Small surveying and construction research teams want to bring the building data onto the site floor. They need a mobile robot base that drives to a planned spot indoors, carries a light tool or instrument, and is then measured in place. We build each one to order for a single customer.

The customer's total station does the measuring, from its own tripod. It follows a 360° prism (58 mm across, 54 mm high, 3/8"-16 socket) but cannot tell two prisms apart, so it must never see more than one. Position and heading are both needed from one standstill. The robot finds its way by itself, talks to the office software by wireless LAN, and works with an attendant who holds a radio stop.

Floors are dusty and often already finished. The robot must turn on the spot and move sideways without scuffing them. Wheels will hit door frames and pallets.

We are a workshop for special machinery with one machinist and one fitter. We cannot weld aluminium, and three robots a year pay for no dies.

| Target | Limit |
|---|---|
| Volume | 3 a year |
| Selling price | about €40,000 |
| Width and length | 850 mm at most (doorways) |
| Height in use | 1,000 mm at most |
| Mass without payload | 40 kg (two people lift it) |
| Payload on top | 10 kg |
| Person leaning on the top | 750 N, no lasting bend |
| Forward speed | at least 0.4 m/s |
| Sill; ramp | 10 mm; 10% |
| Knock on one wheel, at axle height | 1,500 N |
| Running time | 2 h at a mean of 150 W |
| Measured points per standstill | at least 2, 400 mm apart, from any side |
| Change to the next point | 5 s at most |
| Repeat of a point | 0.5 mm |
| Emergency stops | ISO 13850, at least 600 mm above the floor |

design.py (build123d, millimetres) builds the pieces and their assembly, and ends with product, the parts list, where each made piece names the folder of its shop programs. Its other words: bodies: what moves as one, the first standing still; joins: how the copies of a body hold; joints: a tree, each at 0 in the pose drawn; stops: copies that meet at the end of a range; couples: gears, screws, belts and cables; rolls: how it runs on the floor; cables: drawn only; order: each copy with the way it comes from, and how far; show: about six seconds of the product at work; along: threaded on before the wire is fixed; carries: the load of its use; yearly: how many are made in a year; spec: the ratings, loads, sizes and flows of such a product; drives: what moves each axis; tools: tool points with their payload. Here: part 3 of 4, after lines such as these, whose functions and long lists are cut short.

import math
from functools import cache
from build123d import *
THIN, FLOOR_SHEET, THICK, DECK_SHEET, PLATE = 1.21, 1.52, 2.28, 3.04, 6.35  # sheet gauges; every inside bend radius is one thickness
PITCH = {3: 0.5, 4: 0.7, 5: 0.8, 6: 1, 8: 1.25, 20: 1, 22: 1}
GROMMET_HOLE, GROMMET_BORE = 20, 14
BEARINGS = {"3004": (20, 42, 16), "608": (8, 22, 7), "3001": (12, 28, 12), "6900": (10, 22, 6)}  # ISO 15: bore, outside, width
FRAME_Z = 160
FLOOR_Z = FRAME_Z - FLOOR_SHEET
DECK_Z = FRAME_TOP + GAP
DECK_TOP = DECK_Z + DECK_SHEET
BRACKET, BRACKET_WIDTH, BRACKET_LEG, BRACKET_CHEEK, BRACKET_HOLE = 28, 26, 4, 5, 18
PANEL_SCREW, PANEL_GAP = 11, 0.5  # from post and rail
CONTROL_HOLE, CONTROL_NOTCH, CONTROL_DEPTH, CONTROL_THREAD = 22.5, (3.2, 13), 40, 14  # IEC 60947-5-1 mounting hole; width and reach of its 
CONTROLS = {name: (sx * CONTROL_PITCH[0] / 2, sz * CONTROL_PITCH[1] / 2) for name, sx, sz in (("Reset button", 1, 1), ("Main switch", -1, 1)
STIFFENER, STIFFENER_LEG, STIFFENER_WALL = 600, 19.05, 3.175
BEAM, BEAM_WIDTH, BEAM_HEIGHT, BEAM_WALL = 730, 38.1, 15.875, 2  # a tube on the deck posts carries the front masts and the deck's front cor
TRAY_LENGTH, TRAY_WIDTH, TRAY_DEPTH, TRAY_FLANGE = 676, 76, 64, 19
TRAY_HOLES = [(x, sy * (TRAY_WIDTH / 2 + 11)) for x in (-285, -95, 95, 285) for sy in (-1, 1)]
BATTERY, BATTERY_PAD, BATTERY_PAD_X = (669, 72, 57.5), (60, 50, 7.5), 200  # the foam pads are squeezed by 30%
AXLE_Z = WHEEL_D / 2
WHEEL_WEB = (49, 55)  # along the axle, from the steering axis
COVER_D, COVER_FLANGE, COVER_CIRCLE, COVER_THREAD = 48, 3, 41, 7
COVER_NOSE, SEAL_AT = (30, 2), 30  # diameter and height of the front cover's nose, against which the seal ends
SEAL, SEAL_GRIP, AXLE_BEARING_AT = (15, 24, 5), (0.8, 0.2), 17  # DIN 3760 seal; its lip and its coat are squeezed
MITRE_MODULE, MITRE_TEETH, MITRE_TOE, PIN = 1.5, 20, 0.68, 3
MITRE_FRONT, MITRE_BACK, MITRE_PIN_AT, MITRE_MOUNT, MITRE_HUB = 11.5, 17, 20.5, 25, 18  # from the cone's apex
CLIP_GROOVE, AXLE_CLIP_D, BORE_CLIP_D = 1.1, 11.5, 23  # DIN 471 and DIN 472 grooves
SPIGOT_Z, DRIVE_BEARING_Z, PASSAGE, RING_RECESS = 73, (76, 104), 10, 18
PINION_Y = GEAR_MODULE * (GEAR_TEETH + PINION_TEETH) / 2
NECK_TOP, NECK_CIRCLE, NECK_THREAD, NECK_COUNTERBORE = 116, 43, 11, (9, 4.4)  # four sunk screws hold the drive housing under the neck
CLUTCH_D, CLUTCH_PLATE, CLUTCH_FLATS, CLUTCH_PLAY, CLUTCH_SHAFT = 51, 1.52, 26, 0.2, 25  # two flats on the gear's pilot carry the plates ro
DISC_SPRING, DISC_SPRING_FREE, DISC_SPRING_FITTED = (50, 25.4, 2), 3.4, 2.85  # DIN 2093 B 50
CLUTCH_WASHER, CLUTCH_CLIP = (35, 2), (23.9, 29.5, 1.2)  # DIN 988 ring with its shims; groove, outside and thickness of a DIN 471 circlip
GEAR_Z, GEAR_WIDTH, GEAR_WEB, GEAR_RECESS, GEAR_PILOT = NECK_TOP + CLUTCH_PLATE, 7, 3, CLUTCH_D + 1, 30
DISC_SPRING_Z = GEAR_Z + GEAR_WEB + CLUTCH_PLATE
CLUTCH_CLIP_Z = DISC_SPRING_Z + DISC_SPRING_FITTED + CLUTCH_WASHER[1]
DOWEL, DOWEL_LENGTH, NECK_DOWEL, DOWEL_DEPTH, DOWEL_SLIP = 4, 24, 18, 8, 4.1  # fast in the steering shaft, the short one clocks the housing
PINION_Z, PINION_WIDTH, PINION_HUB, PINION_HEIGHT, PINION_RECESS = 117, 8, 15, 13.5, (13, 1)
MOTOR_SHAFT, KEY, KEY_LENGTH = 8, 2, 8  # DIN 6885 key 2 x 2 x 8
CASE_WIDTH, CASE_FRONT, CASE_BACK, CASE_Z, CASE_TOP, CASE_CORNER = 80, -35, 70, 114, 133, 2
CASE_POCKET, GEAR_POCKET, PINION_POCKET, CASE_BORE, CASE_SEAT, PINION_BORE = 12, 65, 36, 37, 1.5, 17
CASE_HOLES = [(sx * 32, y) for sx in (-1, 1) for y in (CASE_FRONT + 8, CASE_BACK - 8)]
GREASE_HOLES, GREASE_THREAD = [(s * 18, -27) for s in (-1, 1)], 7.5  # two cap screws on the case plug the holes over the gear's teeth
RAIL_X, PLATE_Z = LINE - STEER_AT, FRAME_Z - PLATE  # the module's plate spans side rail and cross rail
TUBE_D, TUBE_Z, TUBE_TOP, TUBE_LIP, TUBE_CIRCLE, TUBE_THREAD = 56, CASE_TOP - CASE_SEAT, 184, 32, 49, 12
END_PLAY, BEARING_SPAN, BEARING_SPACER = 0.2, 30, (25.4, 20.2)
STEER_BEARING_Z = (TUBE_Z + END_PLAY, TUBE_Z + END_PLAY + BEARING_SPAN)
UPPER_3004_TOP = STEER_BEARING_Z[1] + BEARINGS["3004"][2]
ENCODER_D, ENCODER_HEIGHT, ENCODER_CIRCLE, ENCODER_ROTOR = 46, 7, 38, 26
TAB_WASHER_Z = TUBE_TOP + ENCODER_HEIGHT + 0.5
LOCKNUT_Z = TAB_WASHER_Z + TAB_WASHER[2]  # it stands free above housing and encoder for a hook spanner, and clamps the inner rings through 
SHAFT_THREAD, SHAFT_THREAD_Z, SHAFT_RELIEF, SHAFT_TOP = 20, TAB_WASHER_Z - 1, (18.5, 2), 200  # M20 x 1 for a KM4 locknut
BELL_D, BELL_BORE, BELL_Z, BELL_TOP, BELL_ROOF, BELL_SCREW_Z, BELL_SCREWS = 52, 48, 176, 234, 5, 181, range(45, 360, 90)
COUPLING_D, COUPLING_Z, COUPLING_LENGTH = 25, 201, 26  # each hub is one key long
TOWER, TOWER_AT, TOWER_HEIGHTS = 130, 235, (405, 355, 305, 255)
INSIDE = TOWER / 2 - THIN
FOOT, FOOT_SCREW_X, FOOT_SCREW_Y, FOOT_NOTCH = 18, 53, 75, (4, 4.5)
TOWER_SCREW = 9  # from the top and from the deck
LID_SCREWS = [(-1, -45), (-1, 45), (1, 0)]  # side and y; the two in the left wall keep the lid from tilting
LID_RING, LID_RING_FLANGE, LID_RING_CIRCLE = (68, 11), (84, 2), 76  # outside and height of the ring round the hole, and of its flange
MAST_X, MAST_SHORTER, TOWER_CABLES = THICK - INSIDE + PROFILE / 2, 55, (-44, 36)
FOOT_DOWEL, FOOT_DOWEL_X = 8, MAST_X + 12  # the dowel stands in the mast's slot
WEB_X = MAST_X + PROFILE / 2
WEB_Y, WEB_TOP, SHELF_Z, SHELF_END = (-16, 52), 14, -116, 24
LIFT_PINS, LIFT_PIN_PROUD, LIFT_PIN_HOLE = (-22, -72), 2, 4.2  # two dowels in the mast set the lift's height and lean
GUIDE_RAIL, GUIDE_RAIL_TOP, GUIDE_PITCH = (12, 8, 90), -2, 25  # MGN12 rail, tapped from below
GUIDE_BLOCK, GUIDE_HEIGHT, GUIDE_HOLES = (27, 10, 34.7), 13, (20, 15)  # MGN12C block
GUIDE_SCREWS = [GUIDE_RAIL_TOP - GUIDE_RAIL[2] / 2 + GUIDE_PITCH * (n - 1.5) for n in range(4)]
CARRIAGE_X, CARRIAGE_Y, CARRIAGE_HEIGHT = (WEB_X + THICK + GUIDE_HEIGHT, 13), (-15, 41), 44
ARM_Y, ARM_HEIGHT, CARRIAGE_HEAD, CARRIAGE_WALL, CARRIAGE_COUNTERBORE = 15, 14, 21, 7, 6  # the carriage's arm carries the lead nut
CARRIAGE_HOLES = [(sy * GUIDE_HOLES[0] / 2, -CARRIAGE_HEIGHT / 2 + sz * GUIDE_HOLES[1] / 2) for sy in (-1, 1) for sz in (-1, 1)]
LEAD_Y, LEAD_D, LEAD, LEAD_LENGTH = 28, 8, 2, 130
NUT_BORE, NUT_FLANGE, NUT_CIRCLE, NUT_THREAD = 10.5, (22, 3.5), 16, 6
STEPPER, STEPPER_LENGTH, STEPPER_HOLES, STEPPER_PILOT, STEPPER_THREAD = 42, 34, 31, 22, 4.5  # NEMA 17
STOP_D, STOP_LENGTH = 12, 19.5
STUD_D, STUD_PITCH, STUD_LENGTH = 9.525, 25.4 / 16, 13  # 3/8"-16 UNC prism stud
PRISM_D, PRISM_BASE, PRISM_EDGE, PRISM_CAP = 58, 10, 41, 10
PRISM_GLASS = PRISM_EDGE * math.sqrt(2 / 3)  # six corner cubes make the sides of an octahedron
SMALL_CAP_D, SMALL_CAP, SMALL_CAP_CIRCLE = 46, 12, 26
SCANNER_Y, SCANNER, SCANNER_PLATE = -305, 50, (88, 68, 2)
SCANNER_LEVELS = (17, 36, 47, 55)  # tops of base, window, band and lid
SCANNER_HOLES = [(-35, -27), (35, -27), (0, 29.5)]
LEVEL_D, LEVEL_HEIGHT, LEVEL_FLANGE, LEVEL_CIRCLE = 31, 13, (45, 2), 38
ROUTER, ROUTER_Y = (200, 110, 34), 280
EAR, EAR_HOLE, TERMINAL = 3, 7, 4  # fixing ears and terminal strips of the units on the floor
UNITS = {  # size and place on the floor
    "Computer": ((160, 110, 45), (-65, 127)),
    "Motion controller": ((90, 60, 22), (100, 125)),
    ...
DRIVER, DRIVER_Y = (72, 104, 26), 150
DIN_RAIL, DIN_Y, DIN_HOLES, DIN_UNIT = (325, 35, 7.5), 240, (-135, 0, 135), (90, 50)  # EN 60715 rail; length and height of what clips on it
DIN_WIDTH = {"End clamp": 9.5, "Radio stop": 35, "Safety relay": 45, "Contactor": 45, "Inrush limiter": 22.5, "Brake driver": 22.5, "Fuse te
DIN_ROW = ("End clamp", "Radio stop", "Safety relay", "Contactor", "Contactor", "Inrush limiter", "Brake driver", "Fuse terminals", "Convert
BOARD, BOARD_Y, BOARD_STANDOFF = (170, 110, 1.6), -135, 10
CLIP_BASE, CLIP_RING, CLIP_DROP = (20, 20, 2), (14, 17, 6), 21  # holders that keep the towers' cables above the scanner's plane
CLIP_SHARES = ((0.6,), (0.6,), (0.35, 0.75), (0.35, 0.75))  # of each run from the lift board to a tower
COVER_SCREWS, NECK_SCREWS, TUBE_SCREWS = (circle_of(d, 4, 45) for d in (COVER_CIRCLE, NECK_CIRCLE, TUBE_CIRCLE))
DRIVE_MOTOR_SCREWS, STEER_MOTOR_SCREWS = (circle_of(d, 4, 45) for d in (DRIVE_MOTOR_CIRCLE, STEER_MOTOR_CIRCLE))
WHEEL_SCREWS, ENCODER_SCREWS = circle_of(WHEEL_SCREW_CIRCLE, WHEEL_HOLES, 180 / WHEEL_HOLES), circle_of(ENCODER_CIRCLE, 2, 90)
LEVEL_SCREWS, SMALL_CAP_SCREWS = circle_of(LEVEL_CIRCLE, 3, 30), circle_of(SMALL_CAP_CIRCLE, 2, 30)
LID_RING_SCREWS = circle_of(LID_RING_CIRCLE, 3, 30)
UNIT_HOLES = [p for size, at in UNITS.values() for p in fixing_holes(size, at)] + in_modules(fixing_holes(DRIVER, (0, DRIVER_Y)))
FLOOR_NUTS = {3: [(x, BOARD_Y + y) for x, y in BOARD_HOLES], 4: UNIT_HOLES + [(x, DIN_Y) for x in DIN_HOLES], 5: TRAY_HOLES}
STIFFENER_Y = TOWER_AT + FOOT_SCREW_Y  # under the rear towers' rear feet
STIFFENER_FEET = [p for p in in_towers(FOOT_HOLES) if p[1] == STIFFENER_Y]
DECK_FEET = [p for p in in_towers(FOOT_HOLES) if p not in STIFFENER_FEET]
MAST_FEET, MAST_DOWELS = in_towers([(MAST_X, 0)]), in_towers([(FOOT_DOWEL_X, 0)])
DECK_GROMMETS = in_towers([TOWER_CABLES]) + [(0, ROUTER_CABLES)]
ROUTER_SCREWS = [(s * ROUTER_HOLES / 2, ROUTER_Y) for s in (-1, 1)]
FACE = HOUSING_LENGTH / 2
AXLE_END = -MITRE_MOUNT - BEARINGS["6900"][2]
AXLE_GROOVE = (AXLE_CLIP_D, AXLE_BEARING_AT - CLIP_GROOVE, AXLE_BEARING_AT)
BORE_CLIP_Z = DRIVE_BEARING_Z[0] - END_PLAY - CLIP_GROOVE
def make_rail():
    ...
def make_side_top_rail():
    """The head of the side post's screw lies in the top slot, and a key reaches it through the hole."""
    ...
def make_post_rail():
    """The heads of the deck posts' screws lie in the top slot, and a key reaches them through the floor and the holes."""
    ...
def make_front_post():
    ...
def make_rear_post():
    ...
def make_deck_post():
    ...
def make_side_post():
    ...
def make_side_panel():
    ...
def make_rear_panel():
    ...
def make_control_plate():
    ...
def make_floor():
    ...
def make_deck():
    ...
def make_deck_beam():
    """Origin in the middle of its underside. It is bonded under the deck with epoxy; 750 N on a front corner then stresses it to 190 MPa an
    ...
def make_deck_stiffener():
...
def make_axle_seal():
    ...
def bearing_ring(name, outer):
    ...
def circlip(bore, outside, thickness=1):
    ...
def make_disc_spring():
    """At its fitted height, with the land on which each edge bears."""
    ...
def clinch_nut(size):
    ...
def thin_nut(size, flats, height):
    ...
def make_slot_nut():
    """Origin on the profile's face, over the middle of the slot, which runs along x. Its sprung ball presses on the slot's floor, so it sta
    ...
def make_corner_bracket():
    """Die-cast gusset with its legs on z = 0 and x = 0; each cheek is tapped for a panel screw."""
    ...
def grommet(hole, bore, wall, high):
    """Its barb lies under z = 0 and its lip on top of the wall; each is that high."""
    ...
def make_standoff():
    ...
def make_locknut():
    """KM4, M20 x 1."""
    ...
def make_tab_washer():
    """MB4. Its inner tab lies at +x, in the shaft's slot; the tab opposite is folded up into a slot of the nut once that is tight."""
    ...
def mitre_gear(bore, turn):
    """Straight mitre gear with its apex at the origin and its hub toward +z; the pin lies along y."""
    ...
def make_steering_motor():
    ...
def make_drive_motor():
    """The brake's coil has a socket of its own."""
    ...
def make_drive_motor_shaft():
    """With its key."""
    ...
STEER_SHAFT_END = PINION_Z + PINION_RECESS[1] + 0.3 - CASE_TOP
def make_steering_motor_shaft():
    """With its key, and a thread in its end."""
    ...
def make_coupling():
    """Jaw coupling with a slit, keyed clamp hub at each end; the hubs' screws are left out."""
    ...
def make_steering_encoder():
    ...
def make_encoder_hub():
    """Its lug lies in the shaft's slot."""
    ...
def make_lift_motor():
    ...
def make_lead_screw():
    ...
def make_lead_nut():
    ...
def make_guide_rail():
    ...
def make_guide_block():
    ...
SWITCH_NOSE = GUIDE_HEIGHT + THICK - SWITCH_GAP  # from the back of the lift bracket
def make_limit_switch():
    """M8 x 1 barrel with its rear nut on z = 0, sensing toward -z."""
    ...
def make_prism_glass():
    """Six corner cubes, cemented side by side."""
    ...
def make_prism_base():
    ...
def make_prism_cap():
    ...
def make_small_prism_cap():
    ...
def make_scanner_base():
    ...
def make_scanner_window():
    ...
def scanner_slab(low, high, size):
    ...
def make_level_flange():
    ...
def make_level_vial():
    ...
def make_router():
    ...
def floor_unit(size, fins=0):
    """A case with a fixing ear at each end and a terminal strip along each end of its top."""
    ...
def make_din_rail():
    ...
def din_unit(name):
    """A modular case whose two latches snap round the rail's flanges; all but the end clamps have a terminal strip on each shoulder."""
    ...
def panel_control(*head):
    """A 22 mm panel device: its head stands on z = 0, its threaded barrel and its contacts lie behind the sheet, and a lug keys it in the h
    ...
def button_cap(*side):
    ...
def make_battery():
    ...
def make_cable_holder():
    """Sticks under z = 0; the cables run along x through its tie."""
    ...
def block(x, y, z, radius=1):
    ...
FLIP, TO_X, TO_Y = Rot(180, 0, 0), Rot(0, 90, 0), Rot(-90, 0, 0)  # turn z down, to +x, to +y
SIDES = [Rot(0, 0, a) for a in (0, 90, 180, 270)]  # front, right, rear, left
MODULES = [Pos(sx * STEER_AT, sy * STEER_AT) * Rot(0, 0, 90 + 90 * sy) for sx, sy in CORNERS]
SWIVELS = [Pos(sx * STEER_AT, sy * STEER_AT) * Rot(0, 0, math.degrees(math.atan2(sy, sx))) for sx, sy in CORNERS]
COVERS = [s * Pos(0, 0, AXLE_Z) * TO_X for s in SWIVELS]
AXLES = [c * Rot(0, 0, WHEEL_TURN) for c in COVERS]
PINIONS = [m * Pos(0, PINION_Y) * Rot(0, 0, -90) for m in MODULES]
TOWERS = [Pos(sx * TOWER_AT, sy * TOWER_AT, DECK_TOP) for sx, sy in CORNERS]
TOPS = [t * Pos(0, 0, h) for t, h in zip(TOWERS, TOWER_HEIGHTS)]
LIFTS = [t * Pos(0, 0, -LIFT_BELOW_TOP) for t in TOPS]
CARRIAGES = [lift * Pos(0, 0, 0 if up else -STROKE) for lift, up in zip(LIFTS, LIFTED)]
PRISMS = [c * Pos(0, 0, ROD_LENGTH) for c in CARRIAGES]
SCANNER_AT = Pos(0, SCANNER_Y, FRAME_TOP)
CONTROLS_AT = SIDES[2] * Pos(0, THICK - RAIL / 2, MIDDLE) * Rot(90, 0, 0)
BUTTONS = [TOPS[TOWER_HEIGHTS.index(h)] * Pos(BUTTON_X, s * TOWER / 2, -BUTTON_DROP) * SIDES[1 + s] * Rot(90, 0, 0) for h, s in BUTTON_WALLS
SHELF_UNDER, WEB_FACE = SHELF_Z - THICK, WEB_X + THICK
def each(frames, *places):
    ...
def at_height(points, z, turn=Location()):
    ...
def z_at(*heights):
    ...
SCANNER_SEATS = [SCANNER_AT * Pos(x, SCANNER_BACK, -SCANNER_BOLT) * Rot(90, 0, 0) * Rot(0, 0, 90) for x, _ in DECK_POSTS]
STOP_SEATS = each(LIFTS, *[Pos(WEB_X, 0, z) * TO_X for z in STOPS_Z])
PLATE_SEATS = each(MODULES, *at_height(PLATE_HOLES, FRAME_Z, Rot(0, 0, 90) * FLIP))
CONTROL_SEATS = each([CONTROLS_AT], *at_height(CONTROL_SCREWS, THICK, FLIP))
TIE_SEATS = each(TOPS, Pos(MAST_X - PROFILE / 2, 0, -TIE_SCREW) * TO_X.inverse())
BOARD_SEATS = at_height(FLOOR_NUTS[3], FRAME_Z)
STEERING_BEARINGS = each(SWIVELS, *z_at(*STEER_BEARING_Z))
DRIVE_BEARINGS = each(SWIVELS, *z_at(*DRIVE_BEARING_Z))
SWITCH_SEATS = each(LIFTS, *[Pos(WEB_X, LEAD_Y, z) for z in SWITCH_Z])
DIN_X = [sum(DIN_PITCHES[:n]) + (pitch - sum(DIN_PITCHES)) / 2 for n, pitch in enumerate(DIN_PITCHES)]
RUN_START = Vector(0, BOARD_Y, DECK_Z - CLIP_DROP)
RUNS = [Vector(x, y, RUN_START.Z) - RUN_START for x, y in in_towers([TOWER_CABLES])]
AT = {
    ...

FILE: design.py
    "Deck stiffener": [Pos(0, STIFFENER_Y + (STIFFENER_LEG + STIFFENER_WALL) / 2, DECK_Z) * FLIP],
    "Deck nut": at_height(DECK_FEET, DECK_Z, FLIP),
    "Stiffener nut": at_height(STIFFENER_FEET, DECK_Z - STIFFENER_WALL, FLIP),
    "Grommet": at_height(DECK_GROMMETS, DECK_Z),
    "Cable holder": [Pos(RUN_START + run * share) * Pos(0, 0, CLIP_DROP) * Rot(0, 0, math.degrees(math.atan2(run.Y, run.X))) for run, shares in zip(RUNS, CLIP_SHARES) for share in shares],
    "Tray nut": at_height(TRAY_HOLES, FRAME_Z),
    "Battery tray": z_at(FLOOR_Z - TRAY_DEPTH),
    "Tray screw, thread lock": at_height(TRAY_HOLES, FLOOR_Z - THIN, FLIP),
    "Battery": z_at(FLOOR_Z - TRAY_DEPTH + THIN),
    "Battery pad": at_height([(s * BATTERY_PAD_X, 0) for s in (-1, 1)], FLOOR_Z, FLIP),
    # wheel modules
    "Steering case": each(MODULES, *z_at(CASE_Z)),
    "Gear cover": each(MODULES, Pos(0, 0, CASE_Z - THIN), Pos(0, 0, CASE_Z) * Rot(0, 180, 0)),
    "Neck seal": each(MODULES, *[Pos(0, 0, CASE_Z) * side for side in SIDES[::2]]),
    "Gear cover screw, thread lock": each(MODULES, *at_height(CASE_HOLES, CASE_Z - THIN, FLIP)),
    "Grease screw": each(MODULES, *at_height(GREASE_HOLES, CASE_TOP)),
    "Module spacer": each(MODULES, *at_height(CASE_HOLES, CASE_TOP)),
    "Module bolt": each(MODULES, *at_height(CASE_HOLES, FRAME_Z)),
    "Module plate": each(MODULES, *z_at(PLATE_Z)),
    "Module plate screw, thread lock": each(PLATE_SEATS, *z_at(PLATE)),
    "Bearing housing": MODULES,
    "Bearing housing screw": each(MODULES, *at_height(TUBE_SCREWS, CASE_Z + CASE_POCKET, FLIP)),
    "Steering bearing outer": STEERING_BEARINGS,
    "Steering bearing inner": STEERING_BEARINGS,
    "Bearing spacer": each(SWIVELS, *z_at(STEER_BEARING_Z[0] + BEARINGS["3004"][2])),
    "Tab washer": each(SWIVELS, *z_at(TAB_WASHER_Z)),
    "Locknut": each(SWIVELS, *z_at(LOCKNUT_Z)),
    "Steering encoder": each(MODULES, *z_at(TUBE_TOP)),
    "Steering encoder hub": each(SWIVELS, *z_at(UPPER_3004_TOP)),
    "Encoder screw": each(MODULES, *at_height(ENCODER_SCREWS, TUBE_TOP + ENCODER_HEIGHT)),
    "Motor bell": MODULES,
    "Bell screw": each(MODULES, *[radial(a, BELL_D, BELL_SCREW_Z) for a in BELL_SCREWS]),
    "Drive motor": each(MODULES, *z_at(BELL_TOP)),
    "Drive motor shaft": each(SWIVELS, *z_at(BELL_TOP)),
    "Drive motor screw": each(MODULES, *at_height(DRIVE_MOTOR_SCREWS, BELL_TOP - BELL_ROOF, FLIP)),
    "Drive key": each(SWIVELS, *z_at(COUPLING_Z)),
    "Coupling": each(SWIVELS, *z_at(COUPLING_Z)),
    "Steering motor": each(MODULES, Pos(0, PINION_Y, CASE_TOP)),
    "Steering motor shaft": each(PINIONS, *z_at(CASE_TOP)),
    "Steering motor screw": each(PINIONS, *at_height(STEER_MOTOR_SCREWS, CASE_Z + CASE_POCKET, FLIP)),
    "Steering pinion": each(PINIONS, *z_at(PINION_Z)),
    "Pinion washer": each(PINIONS, Pos(0, 0, PINION_Z + PINION_RECESS[1]) * FLIP),
    "Pinion screw, thread lock": each(PINIONS, Pos(0, 0, PINION_Z + PINION_RECESS[1] - 1) * FLIP),
    "Steering shaft": SWIVELS,
    "Steering gear": each(SWIVELS, *z_at(GEAR_Z)),
    "Clutch plate": each(SWIVELS, *z_at(NECK_TOP, GEAR_Z + GEAR_WEB)),
    "Clutch disc spring": each(SWIVELS, *z_at(DISC_SPRING_Z)),
    "Clutch washer": each(SWIVELS, *z_at(DISC_SPRING_Z + DISC_SPRING_FITTED)),
    "Clutch circlip": each(SWIVELS, *z_at(CLUTCH_CLIP_Z)),
    "Neck screw": each(SWIVELS, *at_height(NECK_SCREWS, NECK_TOP - NECK_COUNTERBORE[1])),

    "Neck dowel": each(SWIVELS, Pos(0, NECK_CIRCLE / 2, NECK_TOP - 1 - NECK_DOWEL)),
    "Drive shaft": SWIVELS,
    "Drive bearing outer": DRIVE_BEARINGS,
    "Drive bearing inner": DRIVE_BEARINGS,
    "Drive spacer": each(SWIVELS, *z_at(DRIVE_BEARING_Z[0] + BEARINGS["608"][2] + END_PLAY)),
    "Bore circlip": each(SWIVELS, *z_at(BORE_CLIP_Z)),
    "Shaft mitre gear": each(SWIVELS, *z_at(AXLE_Z)),
    "Shaft pin": each(SWIVELS, Pos(0, -8, AXLE_Z + MITRE_PIN_AT) * TO_Y),
    "Drive housing": each(SWIVELS, *z_at(AXLE_Z)),
    "Front cover": COVERS,
    "Rear cover": each(COVERS, FLIP),
    "Axle cover screw": each(each(COVERS, Location(), FLIP), *at_height(COVER_SCREWS, FACE + COVER_FLANGE)),
    "Axle seal": each(COVERS, *z_at(SEAL_AT)),
    "Axle": AXLES,
    "Wheel bearing outer": each(COVERS, *z_at(AXLE_BEARING_AT)),
    "Wheel bearing inner": each(AXLES, *z_at(AXLE_BEARING_AT)),
    "Tail bearing outer": each(COVERS, *z_at(AXLE_END)),
    "Tail bearing inner": each(AXLES, *z_at(AXLE_END)),
    "Axle circlip": each(AXLES, *z_at(AXLE_BEARING_AT - 1)),
    "Axle mitre gear": each(AXLES, FLIP),
    "Axle pin": each(AXLES, Pos(0, -8, -MITRE_PIN_AT) * TO_Y),
    "Wheel": AXLES,
    "Tread": AXLES,
    "Wheel screw": each(AXLES, *at_height(WHEEL_SCREWS, WHEEL_WEB[1])),
    # towers and lifts
    **{f"{name} {h}": [t] for name in ("Tower shell", "Tower cover") for t, h in zip(TOWERS, TOWER_HEIGHTS)},
    **{f"Mast {h}": [t * Pos(MAST_X, 0, THICK)] for t, h in zip(TOWERS, TOWER_HEIGHTS)},
    "Tower lid": TOPS,
    "Lid ring": TOPS,
    "Lid ring nut": each(TOPS, *at_height(LID_RING_SCREWS, -THICK, FLIP)),
    "Lid ring screw": each(TOPS, *at_height(LID_RING_SCREWS, LID_RING_FLANGE[1])),
    "Lid nut": each(TOPS, *[Pos(s * (INSIDE - THICK), y, -TOWER_SCREW) * Rot(0, -90 * s, 0) for s, y in LID_SCREWS]),
    "Lift foot nut": each(TOWERS, Pos(INSIDE - THICK, 0, TOWER_SCREW) * TO_X.inverse()),
    "Tower screw, thread lock": [t * Pos(s * TOWER / 2, y, z) * Rot(0, 90 * s, 0) for t, h in zip(TOWERS, TOWER_HEIGHTS) for s, y, z in [*[(s, y, h - TOWER_SCREW) for s, y in LID_SCREWS], (1, 0, TOWER_SCREW)]],
    "Foot strip": each(TOWERS, *[side * Pos(0, FOOT_SCREW_Y, THIN) for side in SIDES[::2]]),
    "Foot screw, thread lock": at_height(DECK_FEET, DECK_TOP + THIN + THICK),
    "Stiffener screw, thread lock": at_height(STIFFENER_FEET, DECK_TOP + THIN + THICK),
    "Lift foot": TOWERS,
    "Mast screw, thread lock": at_height(MAST_FEET[:2], DECK_Z - BEAM_WALL, FLIP) + at_height(MAST_FEET[2:], DECK_Z, FLIP),
    "Mast dowel": each(TOWERS, Pos(FOOT_DOWEL_X, 0, -DECK_SHEET - 1)),
    "Lift bracket": LIFTS,
    "Lift dowel": each(LIFTS, *[Pos(WEB_X + LIFT_PIN_PROUD - DOWEL_LENGTH, 0, z) * TO_X for z in LIFT_PINS]),
    "Tie screw, thread lock": each(TIE_SEATS, *z_at(THICK + THIN)),
    "Stop post": each(STOP_SEATS, *z_at(THICK)),
    "Stop screw": each(STOP_SEATS, *z_at(THICK + STOP_LENGTH)),
    "Guide rail": each(LIFTS, Pos(WEB_FACE, 0, GUIDE_RAIL_TOP)),
    "Guide block": each(CARRIAGES, Pos(WEB_FACE, 0, -CARRIAGE_HEIGHT / 2)),
    "Guide screw, thread lock": each(LIFTS, *[Pos(WEB_X, 0, z) * TO_X.inverse() for z in GUIDE_SCREWS]),
    "Lift motor": each(LIFTS, Pos(0, LEAD_Y, SHELF_UNDER)),
    "Lead screw": each(LIFTS, Pos(0, LEAD_Y, SHELF_UNDER)),
    "Lift motor screw, thread lock": each(LIFTS, *at_height(STEPPER_SCREWS, SHELF_Z)),
    "Limit switch": each(SWITCH_SEATS, TO_X.inverse()),
    "Switch nut": each(SWITCH_SEATS, TO_X * Pos(0, 0, THICK)),
    "Lift carriage": CARRIAGES,
    "Carriage screw": each(CARRIAGES, *[Pos(CARRIAGE_X[0] + CARRIAGE_WALL, y, z) * TO_X for y, z in CARRIAGE_HOLES]),
    "Lead nut": each(CARRIAGES, Pos(0, LEAD_Y, 0)),
    "Lead nut screw": each(CARRIAGES, *at_height(NUT_SCREWS, NUT_FLANGE[1])),
    "Prism rod": CARRIAGES,
    "Prism base": PRISMS,
    "Prism glass": PRISMS,
    "Prism cap": PRISMS[:1],
    "Small prism cap": PRISMS[1:],
    "Prism cap screw": each(PRISMS[1:], *at_height(SMALL_CAP_SCREWS, PRISM_BASE + PRISM_GLASS + SMALL_CAP)),
    # sensors and electrics
    "Scanner bracket": [SCANNER_AT],
    "Scanner nut": each([SCANNER_AT], *at_height(SCANNER_HOLES, -THICK, FLIP)),
    "Scanner bracket screw, thread lock": each(SCANNER_SEATS, *z_at(THICK)),
    **{f"Scanner {part}": [SCANNER_AT] for part in ("base", "window", "band", "lid")},
    "Scanner screw, thread lock": each([SCANNER_AT], *at_height(SCANNER_HOLES, SCANNER_PLATE[2])),
    "Level flange": z_at(DECK_TOP),
    "Level vial": z_at(DECK_TOP),
    "Level nut": at_height(LEVEL_SCREWS, DECK_Z, FLIP),
    "Level screw": at_height(LEVEL_SCREWS, DECK_TOP + LEVEL_FLANGE[1]),
    "Router": [Pos(0, ROUTER_Y, DECK_TOP)],
    "Router screw, thread lock": at_height(ROUTER_SCREWS, DECK_Z, FLIP),
    **{name: at_height([place], FRAME_Z) for name, (_, place) in UNITS.items()},
    "Motor driver": each(MODULES, Pos(0, DRIVER_Y, FRAME_Z)),
    "Unit nut": at_height(FLOOR_NUTS[4], FLOOR_Z, FLIP),
    "Unit screw, thread lock": at_height(UNIT_HOLES, FRAME_Z + EAR),
    "DIN rail": [Pos(0, DIN_Y, FRAME_Z)],
    "DIN rail screw, thread lock": [Pos(x, DIN_Y, FRAME_Z + 1) for x in DIN_HOLES],
    **{name: [Pos(x, DIN_Y, FRAME_Z) for x, there in zip(DIN_X, DIN_ROW) if there == name] for name in DIN_WIDTH},
    "Control plate": [CONTROLS_AT],
    "Button plate": each(BUTTONS[:1], *z_at(-THIN - THICK)),
    "Control plate screw, thread lock": each(CONTROL_SEATS, *z_at(THICK)),
    **{name: [CONTROLS_AT * Pos(*at, THICK)] for name, at in CONTROLS.items()},
    "Reset button cap": [CONTROLS_AT * Pos(*CONTROLS["Reset button"], THICK)],
    "Stop button": BUTTONS[:2],
    "Stop button cap": BUTTONS[:2],
    "Brake release": BUTTONS[2:],
    "Brake release cap": BUTTONS[2:],
    "Control nut": each([CONTROLS_AT], *at_height(CONTROLS.values(), 0, FLIP)) + each(BUTTONS, Pos(0, 0, -THIN - THICK) * FLIP),
    "Board nut": at_height(FLOOR_NUTS[3], FLOOR_Z, FLIP),
    "Board standoff": BOARD_SEATS,
    "Lift board": [Pos(0, BOARD_Y, FRAME_Z + BOARD_STANDOFF)],
    "Board screw": each(BOARD_SEATS, *z_at(BOARD_STANDOFF + BOARD[2])),
}


def placed(name, piece):
    return [place * piece for place in AT[name]]


if __name__ == "__main__":
    assembly = Compound(children=[
        *placed("Rail", make_rail()),  # Rail
        *placed("Side top rail", make_side_top_rail()),  # Side top rail
        *placed("Post rail", make_post_rail()),  # Post rail
        *placed("Front post", make_front_post()),  # Front post
        *placed("Rear post", make_rear_post()),  # Rear post
        *placed("Deck post", make_deck_post()),  # Deck post
        *placed("Side post", make_side_post()),  # Side post
        *placed("Corner bracket", make_corner_bracket()),  # Corner bracket
        *placed("Bracket screw, thread lock", screw("ISO4762", 6, 12)),  # Bracket screw, thread lock
        *placed("Slot nut", make_slot_nut()),  # Slot nut
        *placed("Floor", make_floor()),  # Floor
        *placed("Floor cap screw, thread lock", screw("ISO4762", 6, 10)),  # Floor cap screw, thread lock
        *placed("Floor screw, thread lock", screw("ISO7380", 6, 10)),  # Floor screw, thread lock
        *placed("Post screw, thread lock", screw("ISO4762", 8, 20)),  # Post screw, thread lock
        *placed("Deck post screw, thread lock", screw("ISO7380", 8, 16)),  # Deck post screw, thread lock
        *placed("Side post screw, thread lock", screw("ISO7380", 8, 16)),  # Side post screw, thread lock
        *placed("Side panel", make_side_panel()),  # Side panel
        *placed("Rear panel", make_rear_panel()),  # Rear panel
        *placed("Panel screw, thread lock", screw("ISO4762", 5, 8)),  # Panel screw, thread lock
        *placed("Deck", make_deck()),  # Deck
        *placed("Deck washer", ring(8.4, 16, 1.6)),  # Deck washer
        *placed("Deck screw, thread lock", screw("ISO4762", 8, 20)),  # Deck screw, thread lock
        *placed("Beam screw, thread lock", screw("ISO4762", 8, 35)),  # Beam screw, thread lock
        *placed("Deck beam", make_deck_beam()),  # Deck beam
        *placed("Beam sleeve", make_beam_sleeve()),  # Beam sleeve
        *placed("Deck stiffener", make_deck_stiffener()),  # Deck stiffener
        *placed("Deck nut", clinch_nut(4)),  # Deck nut
        *placed("Stiffener nut", clinch_nut(4)),  # Stiffener nut
        *placed("Grommet", grommet(GROMMET_HOLE, GROMMET_BORE, DECK_SHEET, 2)),  # Grommet
        *placed("Cable holder", make_cable_holder()),  # Cable holder
        *placed("Battery tray", make_battery_tray()),  # Battery tray
        *placed("Tray nut", clinch_nut(5)),  # Tray nut
        *placed("Tray screw, thread lock", screw("ISO7380", 5, 8)),  # Tray screw, thread lock
        *placed("Battery", make_battery()),  # Battery
        *placed("Battery pad", block(*BATTERY_PAD)),  # Battery pad
        *placed("Steering case", make_steering_case()),  # Steering case
        *placed("Gear cover", make_gear_cover()),  # Gear cover
        *placed("Neck seal", make_neck_seal()),  # Neck seal
        *placed("Gear cover screw, thread lock", screw("ISO7380", 5, 8)),  # Gear cover screw, thread lock
        *placed("Grease screw", screw("ISO4762", 4, 6)),  # Grease screw
        *placed("Module spacer", make_module_spacer()),  # Module spacer
        *placed("Module bolt", screw("ISO4762", 5, 35)),  # Module bolt
        *placed("Module plate", make_module_plate()),  # Module plate
        *placed("Module plate screw, thread lock", screw("ISO7380", 6, 14)),  # Module plate screw, thread lock
        *placed("Bearing housing", make_bearing_housing()),  # Bearing housing
        *placed("Bearing housing screw", screw("ISO10642", 4, 16)),  # Bearing housing screw
        *placed("Steering bearing outer", bearing_ring("3004", True)),  # Steering bearing outer
        *placed("Steering bearing inner", bearing_ring("3004", False)),  # Steering bearing inner
        *placed("Drive bearing outer", bearing_ring("608", True)),  # Drive bearing outer
        *placed("Drive bearing inner", bearing_ring("608", False)),  # Drive bearing inner
        *placed("Wheel bearing outer", bearing_ring("3001", True)),  # Wheel bearing outer
        *placed("Wheel bearing inner", bearing_ring("3001", False)),  # Wheel bearing inner
        *placed("Tail bearing outer", bearing_ring("6900", True)),  # Tail bearing outer
        *placed("Tail bearing inner", bearing_ring("6900", False)),  # Tail bearing inner
        *placed("Bearing spacer", make_bearing_spacer()),  # Bearing spacer
        *placed("Drive spacer", make_drive_spacer()),  # Drive spacer
        *placed("Tab washer", make_tab_washer()),  # Tab washer
        *placed("Locknut", make_locknut()),  # Locknut
        *placed("Steering encoder", make_steering_encoder()),  # Steering encoder
        *placed("Steering encoder hub", make_encoder_hub()),  # Steering encoder hub
        *placed("Encoder screw", screw("ISO10642", 3, 12)),  # Encoder screw
        *placed("Motor bell", make_motor_bell()),  # Motor bell
        *placed("Bell screw", screw("ISO7380", 3, 8)),  # Bell screw
        *placed("Drive motor", make_drive_motor()),  # Drive motor
        *placed("Drive motor shaft", make_drive_motor_shaft()),  # Drive motor shaft
        *placed("Drive motor screw", screw("ISO4762", 4, 12)),  # Drive motor screw
        *placed("Drive key", make_drive_key()),  # Drive key
        *placed("Coupling", make_coupling()),  # Coupling
        *placed("Steering motor", make_steering_motor()),  # Steering motor
        *placed("Steering motor shaft", make_steering_motor_shaft()),  # Steering motor shaft
        *placed("Steering motor screw", screw("ISO10642", 3, 12)),  # Steering motor screw
        *placed("Steering pinion", make_steering_pinion()),  # Steering pinion
        *placed("Pinion washer", ring(3.2, 12, 1)),  # Pinion washer
        *placed("Pinion screw, thread lock", screw("ISO7380", 3, 8)),  # Pinion screw, thread lock
        *placed("Steering shaft", make_steering_shaft()),  # Steering shaft
        *placed("Steering gear", make_steering_gear()),  # Steering gear
        *placed("Clutch plate", make_clutch_plate()),  # Clutch plate
        *placed("Clutch disc spring", make_disc_spring()),  # Clutch disc spring
        *placed("Clutch washer", ring(CLUTCH_SHAFT + 0.05, *CLUTCH_WASHER)),  # Clutch washer
        *placed("Clutch circlip", circlip(*CLUTCH_CLIP)),  # Clutch circlip
        *placed("Neck screw", screw("ISO4762", 4, 16)),  # Neck screw
        *placed("Neck dowel", spring_pin(DOWEL, NECK_DOWEL)),  # Neck dowel
        *placed("Drive shaft", make_drive_shaft()),  # Drive shaft
        *placed("Bore circlip", circlip(19, BORE_CLIP_D)),  # Bore circlip
        *placed("Shaft mitre gear", mitre_gear(MOTOR_SHAFT, 180 / MITRE_TEETH)),  # Shaft mitre gear
        *placed("Shaft pin", spring_pin(PIN, 16)),  # Shaft pin
        *placed("Drive housing", make_drive_housing()),  # Drive housing
        *placed("Front cover", make_front_cover()),  # Front cover
        *placed("Rear cover", make_rear_cover()),  # Rear cover
        *placed("Axle cover screw", screw("ISO7380", 3, 8)),  # Axle cover screw
        *placed("Axle seal", make_axle_seal()),  # Axle seal
        *placed("Axle", make_axle()),  # Axle
        *placed("Axle circlip", circlip(AXLE_GROOVE[0], 15.5)),  # Axle circlip
        *placed("Axle mitre gear", mitre_gear(10, 0)),  # Axle mitre gear
        *placed("Axle pin", spring_pin(PIN, 16)),  # Axle pin
        *placed("Wheel", make_wheel()),  # Wheel
        *placed("Tread", make_tread()),  # Tread
        *placed("Wheel screw", screw("ISO4762", 4, 12)),  # Wheel screw
        *placed("Tower shell 405", make_tower_shell(TOWER_HEIGHTS[0])),  # Tower shell 405
        *placed("Tower shell 355", make_tower_shell(TOWER_HEIGHTS[1])),  # Tower shell 355
        *placed("Tower shell 305", make_tower_shell(TOWER_HEIGHTS[2])),  # Tower shell 305
        *placed("Tower shell 255", make_tower_shell(TOWER_HEIGHTS[3])),  # Tower shell 255
        *placed("Tower cover 405", make_tower_cover(TOWER_HEIGHTS[0])),  # Tower cover 405
        *placed("Tower cover 355", make_tower_cover(TOWER_HEIGHTS[1])),  # Tower cover 355
        *placed("Tower cover 305", make_tower_cover(TOWER_HEIGHTS[2])),  # Tower cover 305
        *placed("Tower cover 255", make_tower_cover(TOWER_HEIGHTS[3])),  # Tower cover 255
        *placed("Mast 405", make_mast(TOWER_HEIGHTS[0])),  # Mast 405
        *placed("Mast 355", make_mast(TOWER_HEIGHTS[1])),  # Mast 355
        *placed("Mast 305", make_mast(TOWER_HEIGHTS[2])),  # Mast 305
        *placed("Mast 255", make_mast(TOWER_HEIGHTS[3])),  # Mast 255
        *placed("Tower lid", make_tower_lid()),  # Tower lid
        *placed("Lid ring", make_lid_ring()),  # Lid ring
        *placed("Lid ring nut", clinch_nut(3)),  # Lid ring nut
        *placed("Lid ring screw", screw("ISO7380", 3, 6)),  # Lid ring screw
        *placed("Lid nut", clinch_nut(4)),  # Lid nut
        *placed("Tower screw, thread lock", screw("ISO7380", 4, 6)),  # Tower screw, thread lock
        *placed("Foot strip", make_foot_strip()),  # Foot strip
        *placed("Foot screw, thread lock", screw("ISO7380", 4, 10)),  # Foot screw, thread lock
        *placed("Stiffener screw, thread lock", screw("ISO7380", 4, 12)),  # Stiffener screw, thread lock
        *placed("Lift foot", make_lift_foot()),  # Lift foot
        *placed("Lift foot nut", clinch_nut(4)),  # Lift foot nut
        *placed("Mast screw, thread lock", screw("ISO7380", 8, 20)),  # Mast screw, thread lock
        *placed("Mast dowel", spring_pin(FOOT_DOWEL, 16)),  # Mast dowel
        *placed("Lift bracket", make_lift_bracket()),  # Lift bracket
        *placed("Lift dowel", spring_pin(DOWEL, DOWEL_LENGTH)),  # Lift dowel
        *placed("Tie screw, thread lock", screw("ISO7380", 6, 10)),  # Tie screw, thread lock
        *placed("Stop post", make_stop_post()),  # Stop post
        *placed("Stop screw", screw("ISO7380", 6, 30)),  # Stop screw
        *placed("Guide rail", make_guide_rail()),  # Guide rail
        *placed("Guide block", make_guide_block()),  # Guide block
        *placed("Guide screw, thread lock", screw("ISO7380", 4, 8)),  # Guide screw, thread lock
        *placed("Lift motor", make_lift_motor()),  # Lift motor
        *placed("Lead screw", make_lead_screw()),  # Lead screw
        *placed("Lift motor screw, thread lock", screw("ISO4762", 3, 6)),  # Lift motor screw, thread lock
        *placed("Limit switch", make_limit_switch()),  # Limit switch
        *placed("Switch nut", thin_nut(8, 13, 4)),  # Switch nut
        *placed("Lift carriage", make_lift_carriage()),  # Lift carriage
        *placed("Carriage screw", screw("ISO4762", 3, 10)),  # Carriage screw
        *placed("Lead nut", make_lead_nut()),  # Lead nut
        *placed("Lead nut screw", screw("ISO4762", 3, 8)),  # Lead nut screw
        *placed("Prism rod", make_prism_rod()),  # Prism rod
        *placed("Prism base", make_prism_base()),  # Prism base
        *placed("Prism glass", make_prism_glass()),  # Prism glass
        *placed("Prism cap", make_prism_cap()),  # Prism cap
        *placed("Small prism cap", make_small_prism_cap()),  # Small prism cap
        *placed("Prism cap screw", screw("ISO7380", 3, 6)),  # Prism cap screw
        *placed("Scanner bracket", make_scanner_bracket()),  # Scanner bracket
        *placed("Scanner nut", clinch_nut(4)),  # Scanner nut
        *placed("Scanner bracket screw, thread lock", screw("ISO7380", 6, 10)),  # Scanner bracket screw, thread lock
        *placed("Scanner base", make_scanner_base()),  # Scanner base
        *placed("Scanner window", make_scanner_window()),  # Scanner window
        *placed("Scanner band", scanner_slab(*SCANNER_LEVELS[1:3], SCANNER + 2)),  # Scanner band
        *placed("Scanner lid", scanner_slab(*SCANNER_LEVELS[2:], SCANNER - 2)),  # Scanner lid
        *placed("Scanner screw, thread lock", screw("ISO4762", 4, 6)),  # Scanner screw, thread lock
        *placed("Level flange", make_level_flange()),  # Level flange
        *placed("Level vial", make_level_vial()),  # Level vial
        *placed("Level nut", clinch_nut(3)),  # Level nut
        *placed("Level screw", screw("ISO7380", 3, 8)),  # Level screw
        *placed("Router", make_router()),  # Router
        *placed("Router screw, thread lock", screw("ISO7380", 4, 8)),  # Router screw, thread lock
        *placed("Computer", floor_unit(UNITS["Computer"][0], 16)),  # Computer
        *placed("Motion controller", floor_unit(UNITS["Motion controller"][0])),  # Motion controller
        *placed("Fuse block", floor_unit(UNITS["Fuse block"][0])),  # Fuse block
        *placed("Main fuse", floor_unit(UNITS["Main fuse"][0])),  # Main fuse
        *placed("Brake chopper", floor_unit(UNITS["Brake chopper"][0], 8)),  # Brake chopper
        *placed("Motor driver", floor_unit(DRIVER, 8)),  # Motor driver
        *placed("Unit nut", clinch_nut(4)),  # Unit nut
        *placed("Unit screw, thread lock", screw("ISO7380", 4, 8)),  # Unit screw, thread lock
        *placed("DIN rail", make_din_rail()),  # DIN rail
        *placed("DIN rail screw, thread lock", screw("ISO7380", 4, 6)),  # DIN rail screw, thread lock
        *placed("Converter", din_unit("Converter")),  # Converter
        *placed("Radio stop", din_unit("Radio stop")),  # Radio stop
        *placed("Safety relay", din_unit("Safety relay")),  # Safety relay
        *placed("Contactor", din_unit("Contactor")),  # Contactor
        *placed("Inrush limiter", din_unit("Inrush limiter")),  # Inrush limiter
        *placed("Brake driver", din_unit("Brake driver")),  # Brake driver
        *placed("Fuse terminals", din_unit("Fuse terminals")),  # Fuse terminals
        *placed("End clamp", din_unit("End clamp")),  # End clamp
        *placed("Button plate", make_button_plate()),  # Button plate
        *placed("Control plate", make_control_plate()),  # Control plate
        *placed("Control plate screw, thread lock", screw("ISO7380", 6, 10)),  # Control plate screw, thread lock
        *placed("Stop button", panel_control((20, 3), (20, 14))),  # Stop button
        *placed("Stop button cap", button_cap((40, 14), (40, 22), (28, 27))),  # Stop button cap
        *placed("Reset button", panel_control((29, 9))),  # Reset button
        *placed("Reset button cap", button_cap((22, 9), (22, 11), (20, 12))),  # Reset button cap
        *placed("Main switch", panel_control((29, 10), (18, 12), (16, 26))),  # Main switch
        *placed("Brake release", panel_control((29, 14), (24, 14), (24, 9))),  # Brake release
        *placed("Brake release cap", button_cap((22, 9), (22, 11), (20, 12))),  # Brake release cap
        *placed("Charging socket", panel_control((24, 3), (24, 12))),  # Charging socket
        *placed("Control nut", thin_nut(22, 27, 5)),  # Control nut
        *placed("Board nut", clinch_nut(3)),  # Board nut
        *placed("Board standoff", make_standoff()),  # Board standoff
        *placed("Lift board", make_lift_board()),  # Lift board
        *placed("Board screw", screw("ISO7380", 3, 6)),  # Board screw
    ])


# ================================================================ the product
EXTRUSION, SHEET, BAR, STRONG_BAR = "aluminium 6063-T6", "aluminium 5052-H32", "aluminium 6061-T6", "aluminium 7075-T6"
STEEL, ALLOY_STEEL, BRONZE = "steel C45", "alloy steel 42CrMo4", "phosphor bronze"  # 42CrMo4 is cut as sold, quenched and tempered to 30 HRC
BRIGHT, SILVER, BLACK = "aluminium", "anodised aluminium", "black anodised"
DRIVE_MOTOR = "flat brushless gear motor 24 V 30 W, planetary gearbox 30:1, 2.2 N m at 100 rpm, with Hall sensors, encoder and power-off brake 3 N m at the output, coil 24 V 0.25 A"
STEER_MOTOR = "brushless gear motor 24 V 20 W 3000 rpm, planetary gearbox 50:1, 2.2 N m, 6.2 N m at the peak current of 5 A, with Hall sensors and encoder; its gearbox bears 8 N m"
STEER_BEARING = "double-row angular contact ball bearing 3004-2RS, 20 x 42 x 16, static rating 9.6 kN"
WHEEL_BEARING = "double-row angular contact ball bearing 3001-2RS C3, 12 x 28 x 12, static rating 3.75 kN"
LIFT_MOTOR = "NEMA 17 stepper motor 24 V 0.8 A 0.25 N m with lead screw T8 x 2 and flange nut"
ENCODER = "absolute magnetic ring encoder, 14 bits, keyed hub of bore 20, 5 V"
GUIDE = "miniature profile rail MGN12, 90 long, tapped from below, with block MGN12C"
PRISM = '360 degree survey prism with six corner cubes, 3/8"-16 socket'
LASER_SCANNER = "2D laser scanner 270 degrees, 12 V 4 W, Ethernet, with switching outputs for a warning field and a stop field"
STOP_BUTTON = "emergency stop mushroom button 22 mm, two break contacts, 24 V 3 A"
RESET_BUTTON = "push button 22 mm, one make contact, 24 V 3 A"
RELEASE_BUTTON = "hold-to-run push button 22 mm with guard ring and spring return, one make and two break contacts, 30 V 3 A"
LEVEL = "bull's-eye level 31 with flange"


def made(name, material, finish):
    return {"folder": name.lower().replace(" ", "_"), "material": material, "finish": finish}


def bought(name, finish, grams, threads=(), **more):
    return {"bought": name, "finish": finish, "grams": grams, **({"threads": threads} if threads else {}), **more}


def thread(d, start, end, male=False):
    return {"male": male, "d": d, "pitch": PITCH[d], "from": list(start), "to": list(end)}


# All screws, the prism rods and the prisms are set with medium thread lock; the screws named for it are bought with a patch of it
BARREL = [thread(22, (0, 0, 0), (0, 0, -CONTROL_THREAD), True)]
PIECES = {
    "Rail": made("Rail", EXTRUSION, SILVER),
    "Side top rail": made("Side top rail", EXTRUSION, SILVER),
    "Post rail": made("Post rail", EXTRUSION, SILVER),
    "Front post": made("Front post", EXTRUSION, SILVER),
    "Rear post": made("Rear post", EXTRUSION, SILVER),
    "Deck post": made("Deck post", EXTRUSION, SILVER),
    "Side post": made("Side post", EXTRUSION, SILVER),
    "Corner bracket": bought("die-cast corner bracket 28 x 28 with tabs for slot 8, cheeks tapped M5", "aluminium", 21, [thread(5, (PANEL_SCREW, s * BRACKET_WIDTH / 2, PANEL_SCREW), (PANEL_SCREW, s * (BRACKET_WIDTH / 2 - BRACKET_CHEEK), PANEL_SCREW)) for s in (-1, 1)]),
    "Bracket screw, thread lock": {"bought": "ISO4762 M6x12", "finish": "stainless steel"},
    "Slot nut": bought("slot nut M6 with spring ball, for slot 8", "zinc steel", 7, [thread(6, (0, 0, -0.4), (0, 0, -6.5))]),
    "Floor": made("Floor", BAR, BRIGHT),
    "Floor cap screw, thread lock": {"bought": "ISO4762 M6x10", "finish": "stainless steel"},
    "Floor screw, thread lock": {"bought": "ISO7380 M6x10", "finish": "stainless steel"},
    "Post screw, thread lock": {"bought": "ISO4762 M8x20", "finish": "stainless steel"},
    "Deck post screw, thread lock": {"bought": "ISO7380 M8x16", "finish": "stainless steel"},
    "Side post screw, thread lock": {"bought": "ISO7380 M8x16", "finish": "stainless steel"},
    "Side panel": made("Side panel", SHEET, BRIGHT),
    "Rear panel": made("Rear panel", SHEET, BRIGHT),
    "Panel screw, thread lock": {"bought": "ISO4762 M5x8", "finish": "stainless steel"},
    "Deck": made("Deck", SHEET, BRIGHT),
    "Deck washer": {"bought": "ISO7089 M8"},
    "Deck screw, thread lock": {"bought": "ISO4762 M8x20", "finish": "stainless steel"},
    "Beam screw, thread lock": {"bought": "ISO4762 M8x35", "finish": "stainless steel"},
    "Deck beam": made("Deck beam", BAR, BRIGHT),
    "Beam sleeve": made("Beam sleeve", BAR, BRIGHT),
    "Deck stiffener": made("Deck stiffener", EXTRUSION, BRIGHT),
    "Deck nut": {"bought": "CLINCH M4"},
    "Stiffener nut": {"bought": "CLINCH M4"},
    "Grommet": bought("grommet 14 x 20 for 3 mm sheet", "black rubber", 2, material="rubber EPDM"),
    "Cable holder": bought("self-adhesive stand-off cable holder with tie", "black plastic", 2, material="PA6"),
    "Battery tray": made("Battery tray", SHEET, BRIGHT),
    "Tray nut": {"bought": "CLINCH M5"},
    "Tray screw, thread lock": {"bought": "ISO7380 M5x8", "finish": "stainless steel"},
    "Battery": bought("LiFePO4 battery 25.6 V 18 Ah, 8S5P of 26650 cells, with 30 A protection board, thermistor and keyed plug", "dark blue plastic", 4000),
    "Battery pad": bought("self-adhesive foam pad 60 x 50 x 7.5", "black foam", 3, material="foam"),
    "Steering case": made("Steering case", BAR, BLACK),
    "Gear cover": made("Gear cover", SHEET, BLACK),
    "Neck seal": made("Neck seal", "felt", "grey felt"),
    "Gear cover screw, thread lock": {"bought": "ISO7380 M5x8", "finish": "stainless steel"},
    "Grease screw": {"bought": "ISO4762 M4x6", "finish": "stainless steel"},
    "Module spacer": made("Module spacer", BAR, BRIGHT),
    "Module bolt": {"bought": "ISO4762 M5x35", "finish": "stainless steel"},
    "Module plate": made("Module plate", BAR, BRIGHT),
    "Module plate screw, thread lock": {"bought": "ISO7380 M6x14", "finish": "stainless steel"},
    "Bearing housing": made("Bearing housing", BAR, BLACK),
    "Bearing housing screw": {"bought": "ISO10642 M4x16", "finish": "stainless steel"},
    "Steering bearing outer": bought(STEER_BEARING, "steel", 60),
    "Steering bearing inner": bought(STEER_BEARING, "steel", 30),
    "Drive bearing outer": {"bought": "BEARING 608", "grams": 8},
    "Drive bearing inner": {"bought": "BEARING 608", "grams": 4},
    "Wheel bearing outer": bought(WHEEL_BEARING, "steel", 20),
    "Wheel bearing inner": bought(WHEEL_BEARING, "steel", 10),
    "Tail bearing outer": {"bought": "BEARING 6900", "grams": 6},
    "Tail bearing inner": {"bought": "BEARING 6900", "grams": 3.5},
    "Bearing spacer": made("Bearing spacer", BAR, BRIGHT),
    "Drive spacer": made("Drive spacer", BAR, BRIGHT),
    "Tab washer": bought("tab washer DIN 5406 MB4", "steel", 3.5, material="steel DC01"),
    "Locknut": bought("bearing locknut DIN 981 KM4 M20 x 1", "steel", 19, [thread(20, (0, 0, 0), (0, 0, 6))]),
    "Steering encoder": bought(ENCODER, "black plastic", 16),
    "Steering encoder hub": bought(ENCODER, "aluminium", 9),
    "Encoder screw": {"bought": "ISO10642 M3x12", "finish": "stainless steel"},
    "Motor bell": made("Motor bell", BAR, BLACK),
    "Bell screw": {"bought": "ISO7380 M3x8", "finish": "stainless steel"},
    "Drive motor": bought(DRIVE_MOTOR, "black paint", 560, [thread(4, (x, y, 0), (x, y, 8)) for x, y in DRIVE_MOTOR_SCREWS]),
    "Drive motor shaft": bought(DRIVE_MOTOR, "steel", 16),
    "Drive motor screw": {"bought": "ISO4762 M4x12", "finish": "stainless steel"},
    "Drive key": bought("parallel key DIN 6885 A 2 x 2 x 8", "steel", 0.2, material=STEEL),
    "Coupling": bought("jaw coupling 25 x 26, bores 8 and 8, clamp hubs with keyways, 9 N m", "aluminium", 22),
    "Steering motor": bought(STEER_MOTOR, "black paint", 360, [thread(3, (x, y, 0), (x, y, 6)) for x, y in STEER_MOTOR_SCREWS]),
    "Steering motor shaft": bought(STEER_MOTOR, "steel", 13, [thread(3, (0, 0, STEER_SHAFT_END), (0, 0, STEER_SHAFT_END + 9))]),

    "Steering motor screw": {"bought": "ISO10642 M3x12", "finish": "stainless steel"},
    "Steering pinion": made("Steering pinion", ALLOY_STEEL, "blackened steel"),
    "Pinion washer": bought("large washer 3.2 x 12 x 1", "zinc steel", 1),
    "Pinion screw, thread lock": {"bought": "ISO7380 M3x8", "finish": "stainless steel"},
    "Steering shaft": made("Steering shaft", STRONG_BAR, BLACK),
    "Steering gear": made("Steering gear", ALLOY_STEEL, "blackened steel"),
    "Clutch plate": made("Clutch plate", BRONZE, "bronze"),
    "Clutch disc spring": bought(f"disc spring DIN 2093 B 50, 50 x 25.4 x 2, free height {DISC_SPRING_FREE}, 2.9 kN at {DISC_SPRING_FITTED}", "blackened steel", 23, material="spring steel"),
    "Clutch washer": bought("support washer DIN 988 25 x 35, 2 thick with its shims", "steel", 7.4, material="spring steel"),
    "Clutch circlip": bought("circlip DIN 471 25 x 1.2", "blackened steel", 1.9, material="spring steel", flexible=True),
    "Neck screw": {"bought": "ISO4762 M4x16", "finish": "stainless steel"},
    "Neck dowel": bought("coiled spring pin ISO 8750 4 x 18", "steel", 1.1, material="spring steel"),
    "Drive shaft": made("Drive shaft", STEEL, "blackened steel"),
    "Bore circlip": bought("circlip DIN 472 22 x 1", "blackened steel", 1, material="spring steel", flexible=True),
    "Shaft mitre gear": bought("hardened mitre gear, module 1.5, 20 teeth, bore 8, pinned", "steel", 34, material="case-hardening steel 16MnCr5"),
    "Shaft pin": bought("coiled spring pin ISO 8750 3 x 16", "steel", 0.6, material="spring steel"),
    "Drive housing": made("Drive housing", BAR, BLACK),
    "Front cover": made("Front cover", BAR, BLACK),
    "Rear cover": made("Rear cover", BAR, BLACK),
    "Axle cover screw": {"bought": "ISO7380 M3x8", "finish": "stainless steel"},
    "Axle seal": bought("radial shaft seal 15 x 24 x 5", "black rubber", 3, material="rubber NBR"),
    "Axle": made("Axle", ALLOY_STEEL, "zinc steel"),
    "Axle circlip": bought("circlip DIN 471 12 x 1", "blackened steel", 0.6, material="spring steel", flexible=True),
    "Axle mitre gear": bought("hardened mitre gear, module 1.5, 20 teeth, bore 10, pinned", "steel", 31, material="case-hardening steel 16MnCr5"),
    "Axle pin": bought("coiled spring pin ISO 8750 3 x 16", "steel", 0.6, material="spring steel"),
    "Wheel": made("Wheel", BAR, BRIGHT),
    "Tread": made("Tread", "TPU", "#8c8230 plastic"),
    "Wheel screw": {"bought": "ISO4762 M4x12", "finish": "stainless steel"},
    "Tower shell 405": made("Tower shell 405", SHEET, BRIGHT),
    "Tower shell 355": made("Tower shell 355", SHEET, BRIGHT),
    "Tower shell 305": made("Tower shell 305", SHEET, BRIGHT),
    "Tower shell 255": made("Tower shell 255", SHEET, BRIGHT),
    "Tower cover 405": made("Tower cover 405", SHEET, BRIGHT),
    "Tower cover 355": made("Tower cover 355", SHEET, BRIGHT),
    "Tower cover 305": made("Tower cover 305", SHEET, BRIGHT),
    "Tower cover 255": made("Tower cover 255", SHEET, BRIGHT),
    "Mast 405": made("Mast 405", EXTRUSION, SILVER),
    "Mast 355": made("Mast 355", EXTRUSION, SILVER),
    "Mast 305": made("Mast 305", EXTRUSION, SILVER),
    "Mast 255": made("Mast 255", EXTRUSION, SILVER),
    "Tower lid": made("Tower lid", SHEET, BRIGHT),
    "Lid ring": made("Lid ring", BAR, BRIGHT),
    "Lid ring nut": {"bought": "CLINCH M3"},
    "Lid ring screw": {"bought": "ISO7380 M3x6", "finish": "stainless steel"},
    "Lid nut": {"bought": "CLINCH M4"},
    "Tower screw, thread lock": {"bought": "ISO7380 M4x6", "finish": "stainless steel"},
    "Foot strip": made("Foot strip", SHEET, BRIGHT),
    "Foot screw, thread lock": {"bought": "ISO7380 M4x10", "finish": "stainless steel"},
    "Stiffener screw, thread lock": {"bought": "ISO7380 M4x12", "finish": "stainless steel"},
    "Lift foot": made("Lift foot", SHEET, BRIGHT),
    "Lift foot nut": {"bought": "CLINCH M4"},
    "Mast screw, thread lock": {"bought": "ISO7380 M8x20", "finish": "stainless steel"},
    "Mast dowel": bought("coiled spring pin ISO 8750 8 x 16", "steel", 4, material="spring steel"),
    "Lift bracket": made("Lift bracket", SHEET, BRIGHT),
    "Lift dowel": bought("coiled spring pin ISO 8750 4 x 24", "steel", 1.5, material="spring steel"),
    "Tie screw, thread lock": {"bought": "ISO7380 M6x10", "finish": "stainless steel"},
    "Stop post": made("Stop post", BAR, BRIGHT),
    "Stop screw": {"bought": "ISO7380 M6x30", "finish": "stainless steel"},
    "Guide rail": bought(GUIDE, "steel", 58, [thread(4, (0, 0, z - GUIDE_RAIL_TOP), (GUIDE_RAIL[1], 0, z - GUIDE_RAIL_TOP)) for z in GUIDE_SCREWS]),
    "Guide block": bought(GUIDE, "steel", 34, [thread(3, (GUIDE_HEIGHT, y, z + CARRIAGE_HEIGHT / 2), (GUIDE_HEIGHT - 3.5, y, z + CARRIAGE_HEIGHT / 2)) for y, z in CARRIAGE_HOLES]),
    "Guide screw, thread lock": {"bought": "ISO7380 M4x8", "finish": "stainless steel"},
    "Lift motor": bought(LIFT_MOTOR, "black paint", 210, [thread(3, (x, y - LEAD_Y, 0), (x, y - LEAD_Y, -STEPPER_THREAD)) for x, y in STEPPER_SCREWS]),
    "Lead screw": bought(LIFT_MOTOR, "stainless steel", 48),
    "Lift motor screw, thread lock": {"bought": "ISO4762 M3x6", "finish": "stainless steel"},
    "Limit switch": bought("inductive limit switch M8 x 1 with its rear nut, senses all metals at 2 mm, 10 to 30 V, NPN, three-core lead", "chrome", 14, [{**thread(8, (0, 0, 0), (0, 0, -SWITCH_NOSE), True), "pitch": 1}]),
    "Switch nut": {"bought": "ISO4035 M8x1"},
    "Lift carriage": made("Lift carriage", BAR, BRIGHT),
    "Carriage screw": {"bought": "ISO4762 M3x10", "finish": "stainless steel"},
    "Lead nut": bought(LIFT_MOTOR, "brass", 11),
    "Lead nut screw": {"bought": "ISO4762 M3x8", "finish": "stainless steel"},
    "Prism rod": made("Prism rod", BAR, BRIGHT),
    "Prism base": bought(PRISM, "black plastic", 45, [{**thread(8, (0, 0, 0), (0, 0, STUD_LENGTH + 2)), "d": STUD_D, "pitch": STUD_PITCH}]),
    "Prism glass": bought(PRISM, "clear", 54, material="glass"),
    "Prism cap": bought(PRISM, "black plastic", 35),
    "Small prism cap": bought(PRISM, "black plastic", 28, [thread(3, (x, y, PRISM_BASE + PRISM_GLASS + SMALL_CAP), (x, y, PRISM_BASE + PRISM_GLASS + SMALL_CAP - 7)) for x, y in SMALL_CAP_SCREWS]),
    "Prism cap screw": {"bought": "ISO7380 M3x6", "finish": "stainless steel"},
    "Scanner bracket": made("Scanner bracket", SHEET, BLACK),
    "Scanner nut": {"bought": "CLINCH M4"},
    "Scanner bracket screw, thread lock": {"bought": "ISO7380 M6x10", "finish": "stainless steel"},
    "Scanner base": bought(LASER_SCANNER, "black plastic", 80),
    "Scanner window": bought(LASER_SCANNER, "black plastic", 25),
    "Scanner band": bought(LASER_SCANNER, "#d9731a plastic", 15),
    "Scanner lid": bought(LASER_SCANNER, "black plastic", 10),
    "Scanner screw, thread lock": {"bought": "ISO4762 M4x6", "finish": "stainless steel"},
    "Level flange": bought(LEVEL, "aluminium", 8),
    "Level vial": bought(LEVEL, "#d2f58c plastic", 9),
    "Level nut": {"bought": "CLINCH M3"},
    "Level screw": {"bought": "ISO7380 M3x8", "finish": "stainless steel"},
    "Router": bought("wireless LAN router 12 V 10 W", "black plastic", 330, [thread(4, (x, 0, 0), (x, 0, 7)) for x, _ in ROUTER_SCREWS]),
    "Router screw, thread lock": {"bought": "ISO7380 M4x8", "finish": "stainless steel"},
    "Computer": bought("fanless computer 12 V 30 W with two Ethernet and four USB ports", "black paint", 850),
    "Motion controller": bought("motion controller with inertial unit, CAN master, watchdog relay and switch inputs, USB 5 V 2 W", "black plastic", 90),
    "Fuse block": bought("fuse block 32 V 60 A, five blade fuses 7.5 A and one 3 A, with minus bus", "black plastic", 170),
    "Main fuse": bought("fuse holder with fuse 30 A 58 V", "black plastic", 40),
    "Brake chopper": bought("brake chopper for a 24 V rail, switches at 29.8 V, with its own fuse and finned resistor 6.8 ohm, 50 W, 135 W for 30 s", "black paint", 160),
    "Motor driver": bought("two-channel brushless motor driver 24 V, 2 x 5 A, CAN, encoder inputs, settable supply current limit", "black paint", 160),
    "Unit nut": {"bought": "CLINCH M4"},
    "Unit screw, thread lock": {"bought": "ISO7380 M4x8", "finish": "stainless steel"},
    "DIN rail": bought("top-hat rail EN 60715 35 x 7.5, 325 long", "zinc steel", 110),
    "DIN rail screw, thread lock": {"bought": "ISO7380 M4x6", "finish": "stainless steel"},
    "Converter": bought("DC converter 24 V to 12 V 60 W with input fuse", "dark grey plastic", 210),
    "Radio stop": bought("two-channel radio stop receiver 12 V 2 W", "dark grey plastic", 110),
    "Safety relay": bought("two-channel safety relay 12 V 3 W with three doubled make contacts of 6 A, monitored reset and a sensor input", "dark grey plastic", 190),
    "Contactor": bought("DC contactor 40 A, coil 12 V 2 W with suppressor and mirror contact", "dark grey plastic", 200),
    "Inrush limiter": bought("DC inrush current limiter 24 V 30 A, precharge resistor 10 ohm, bridged after 0.3 s", "dark grey plastic", 90),
    "Brake driver": bought("four-channel brake driver, outputs regulated to 24 V 0.5 A with Zener clamps for fast closing, enable input, and a second supply input for release", "dark grey plastic", 80),
    "Fuse terminals": bought("three rail fuse terminals with blade fuses 3 A, 5 A and 7.5 A, 32 V", "dark grey plastic", 68),
    "End clamp": bought("snap-on end clamp for top-hat rail", "dark grey plastic", 7),
    "Control plate": made("Control plate", SHEET, BRIGHT),
    "Button plate": made("Button plate", SHEET, BRIGHT),
    "Control plate screw, thread lock": {"bought": "ISO7380 M6x10", "finish": "stainless steel"},
    "Stop button": bought(STOP_BUTTON, "black plastic", 48, BARREL),
    "Stop button cap": bought(STOP_BUTTON, "#c0281e plastic", 12),
    "Reset button": bought(RESET_BUTTON, "black plastic", 33, BARREL),
    "Reset button cap": bought(RESET_BUTTON, "#2050b0 plastic", 2),
    "Main switch": bought("rotary main switch 22 mm, 30 V 6 A", "black plastic", 45, BARREL),
    "Brake release": bought(RELEASE_BUTTON, "black plastic", 45, BARREL),
    "Brake release cap": bought(RELEASE_BUTTON, "#e0b820 plastic", 2),
    "Charging socket": bought("charging socket 22 mm with cap and shrouded contacts, 29.2 V 6 A", "black plastic", 30, BARREL),
    "Control nut": bought("panel nut M22 x 1", "black plastic", 2, [thread(22, (0, 0, 0), (0, 0, 5))]),
    "Board nut": {"bought": "CLINCH M3"},
    "Board standoff": bought("hexagon standoff M3 x 10, male and female", "brass", 2, [thread(3, (0, 0, 0), (0, 0, -5), True), thread(3, (0, 0, BOARD_STANDOFF), (0, 0, BOARD_STANDOFF - 6))]),
    "Lift board": made("Lift board", "FR4", "green plastic"),
    "Board screw": {"bought": "ISO7380 M3x6", "finish": "stainless steel"},
}
PIECES["Steering shaft"]["threads"] = [thread(SHAFT_THREAD, (0, 0, SHAFT_THREAD_Z), (0, 0, SHAFT_TOP), True)]
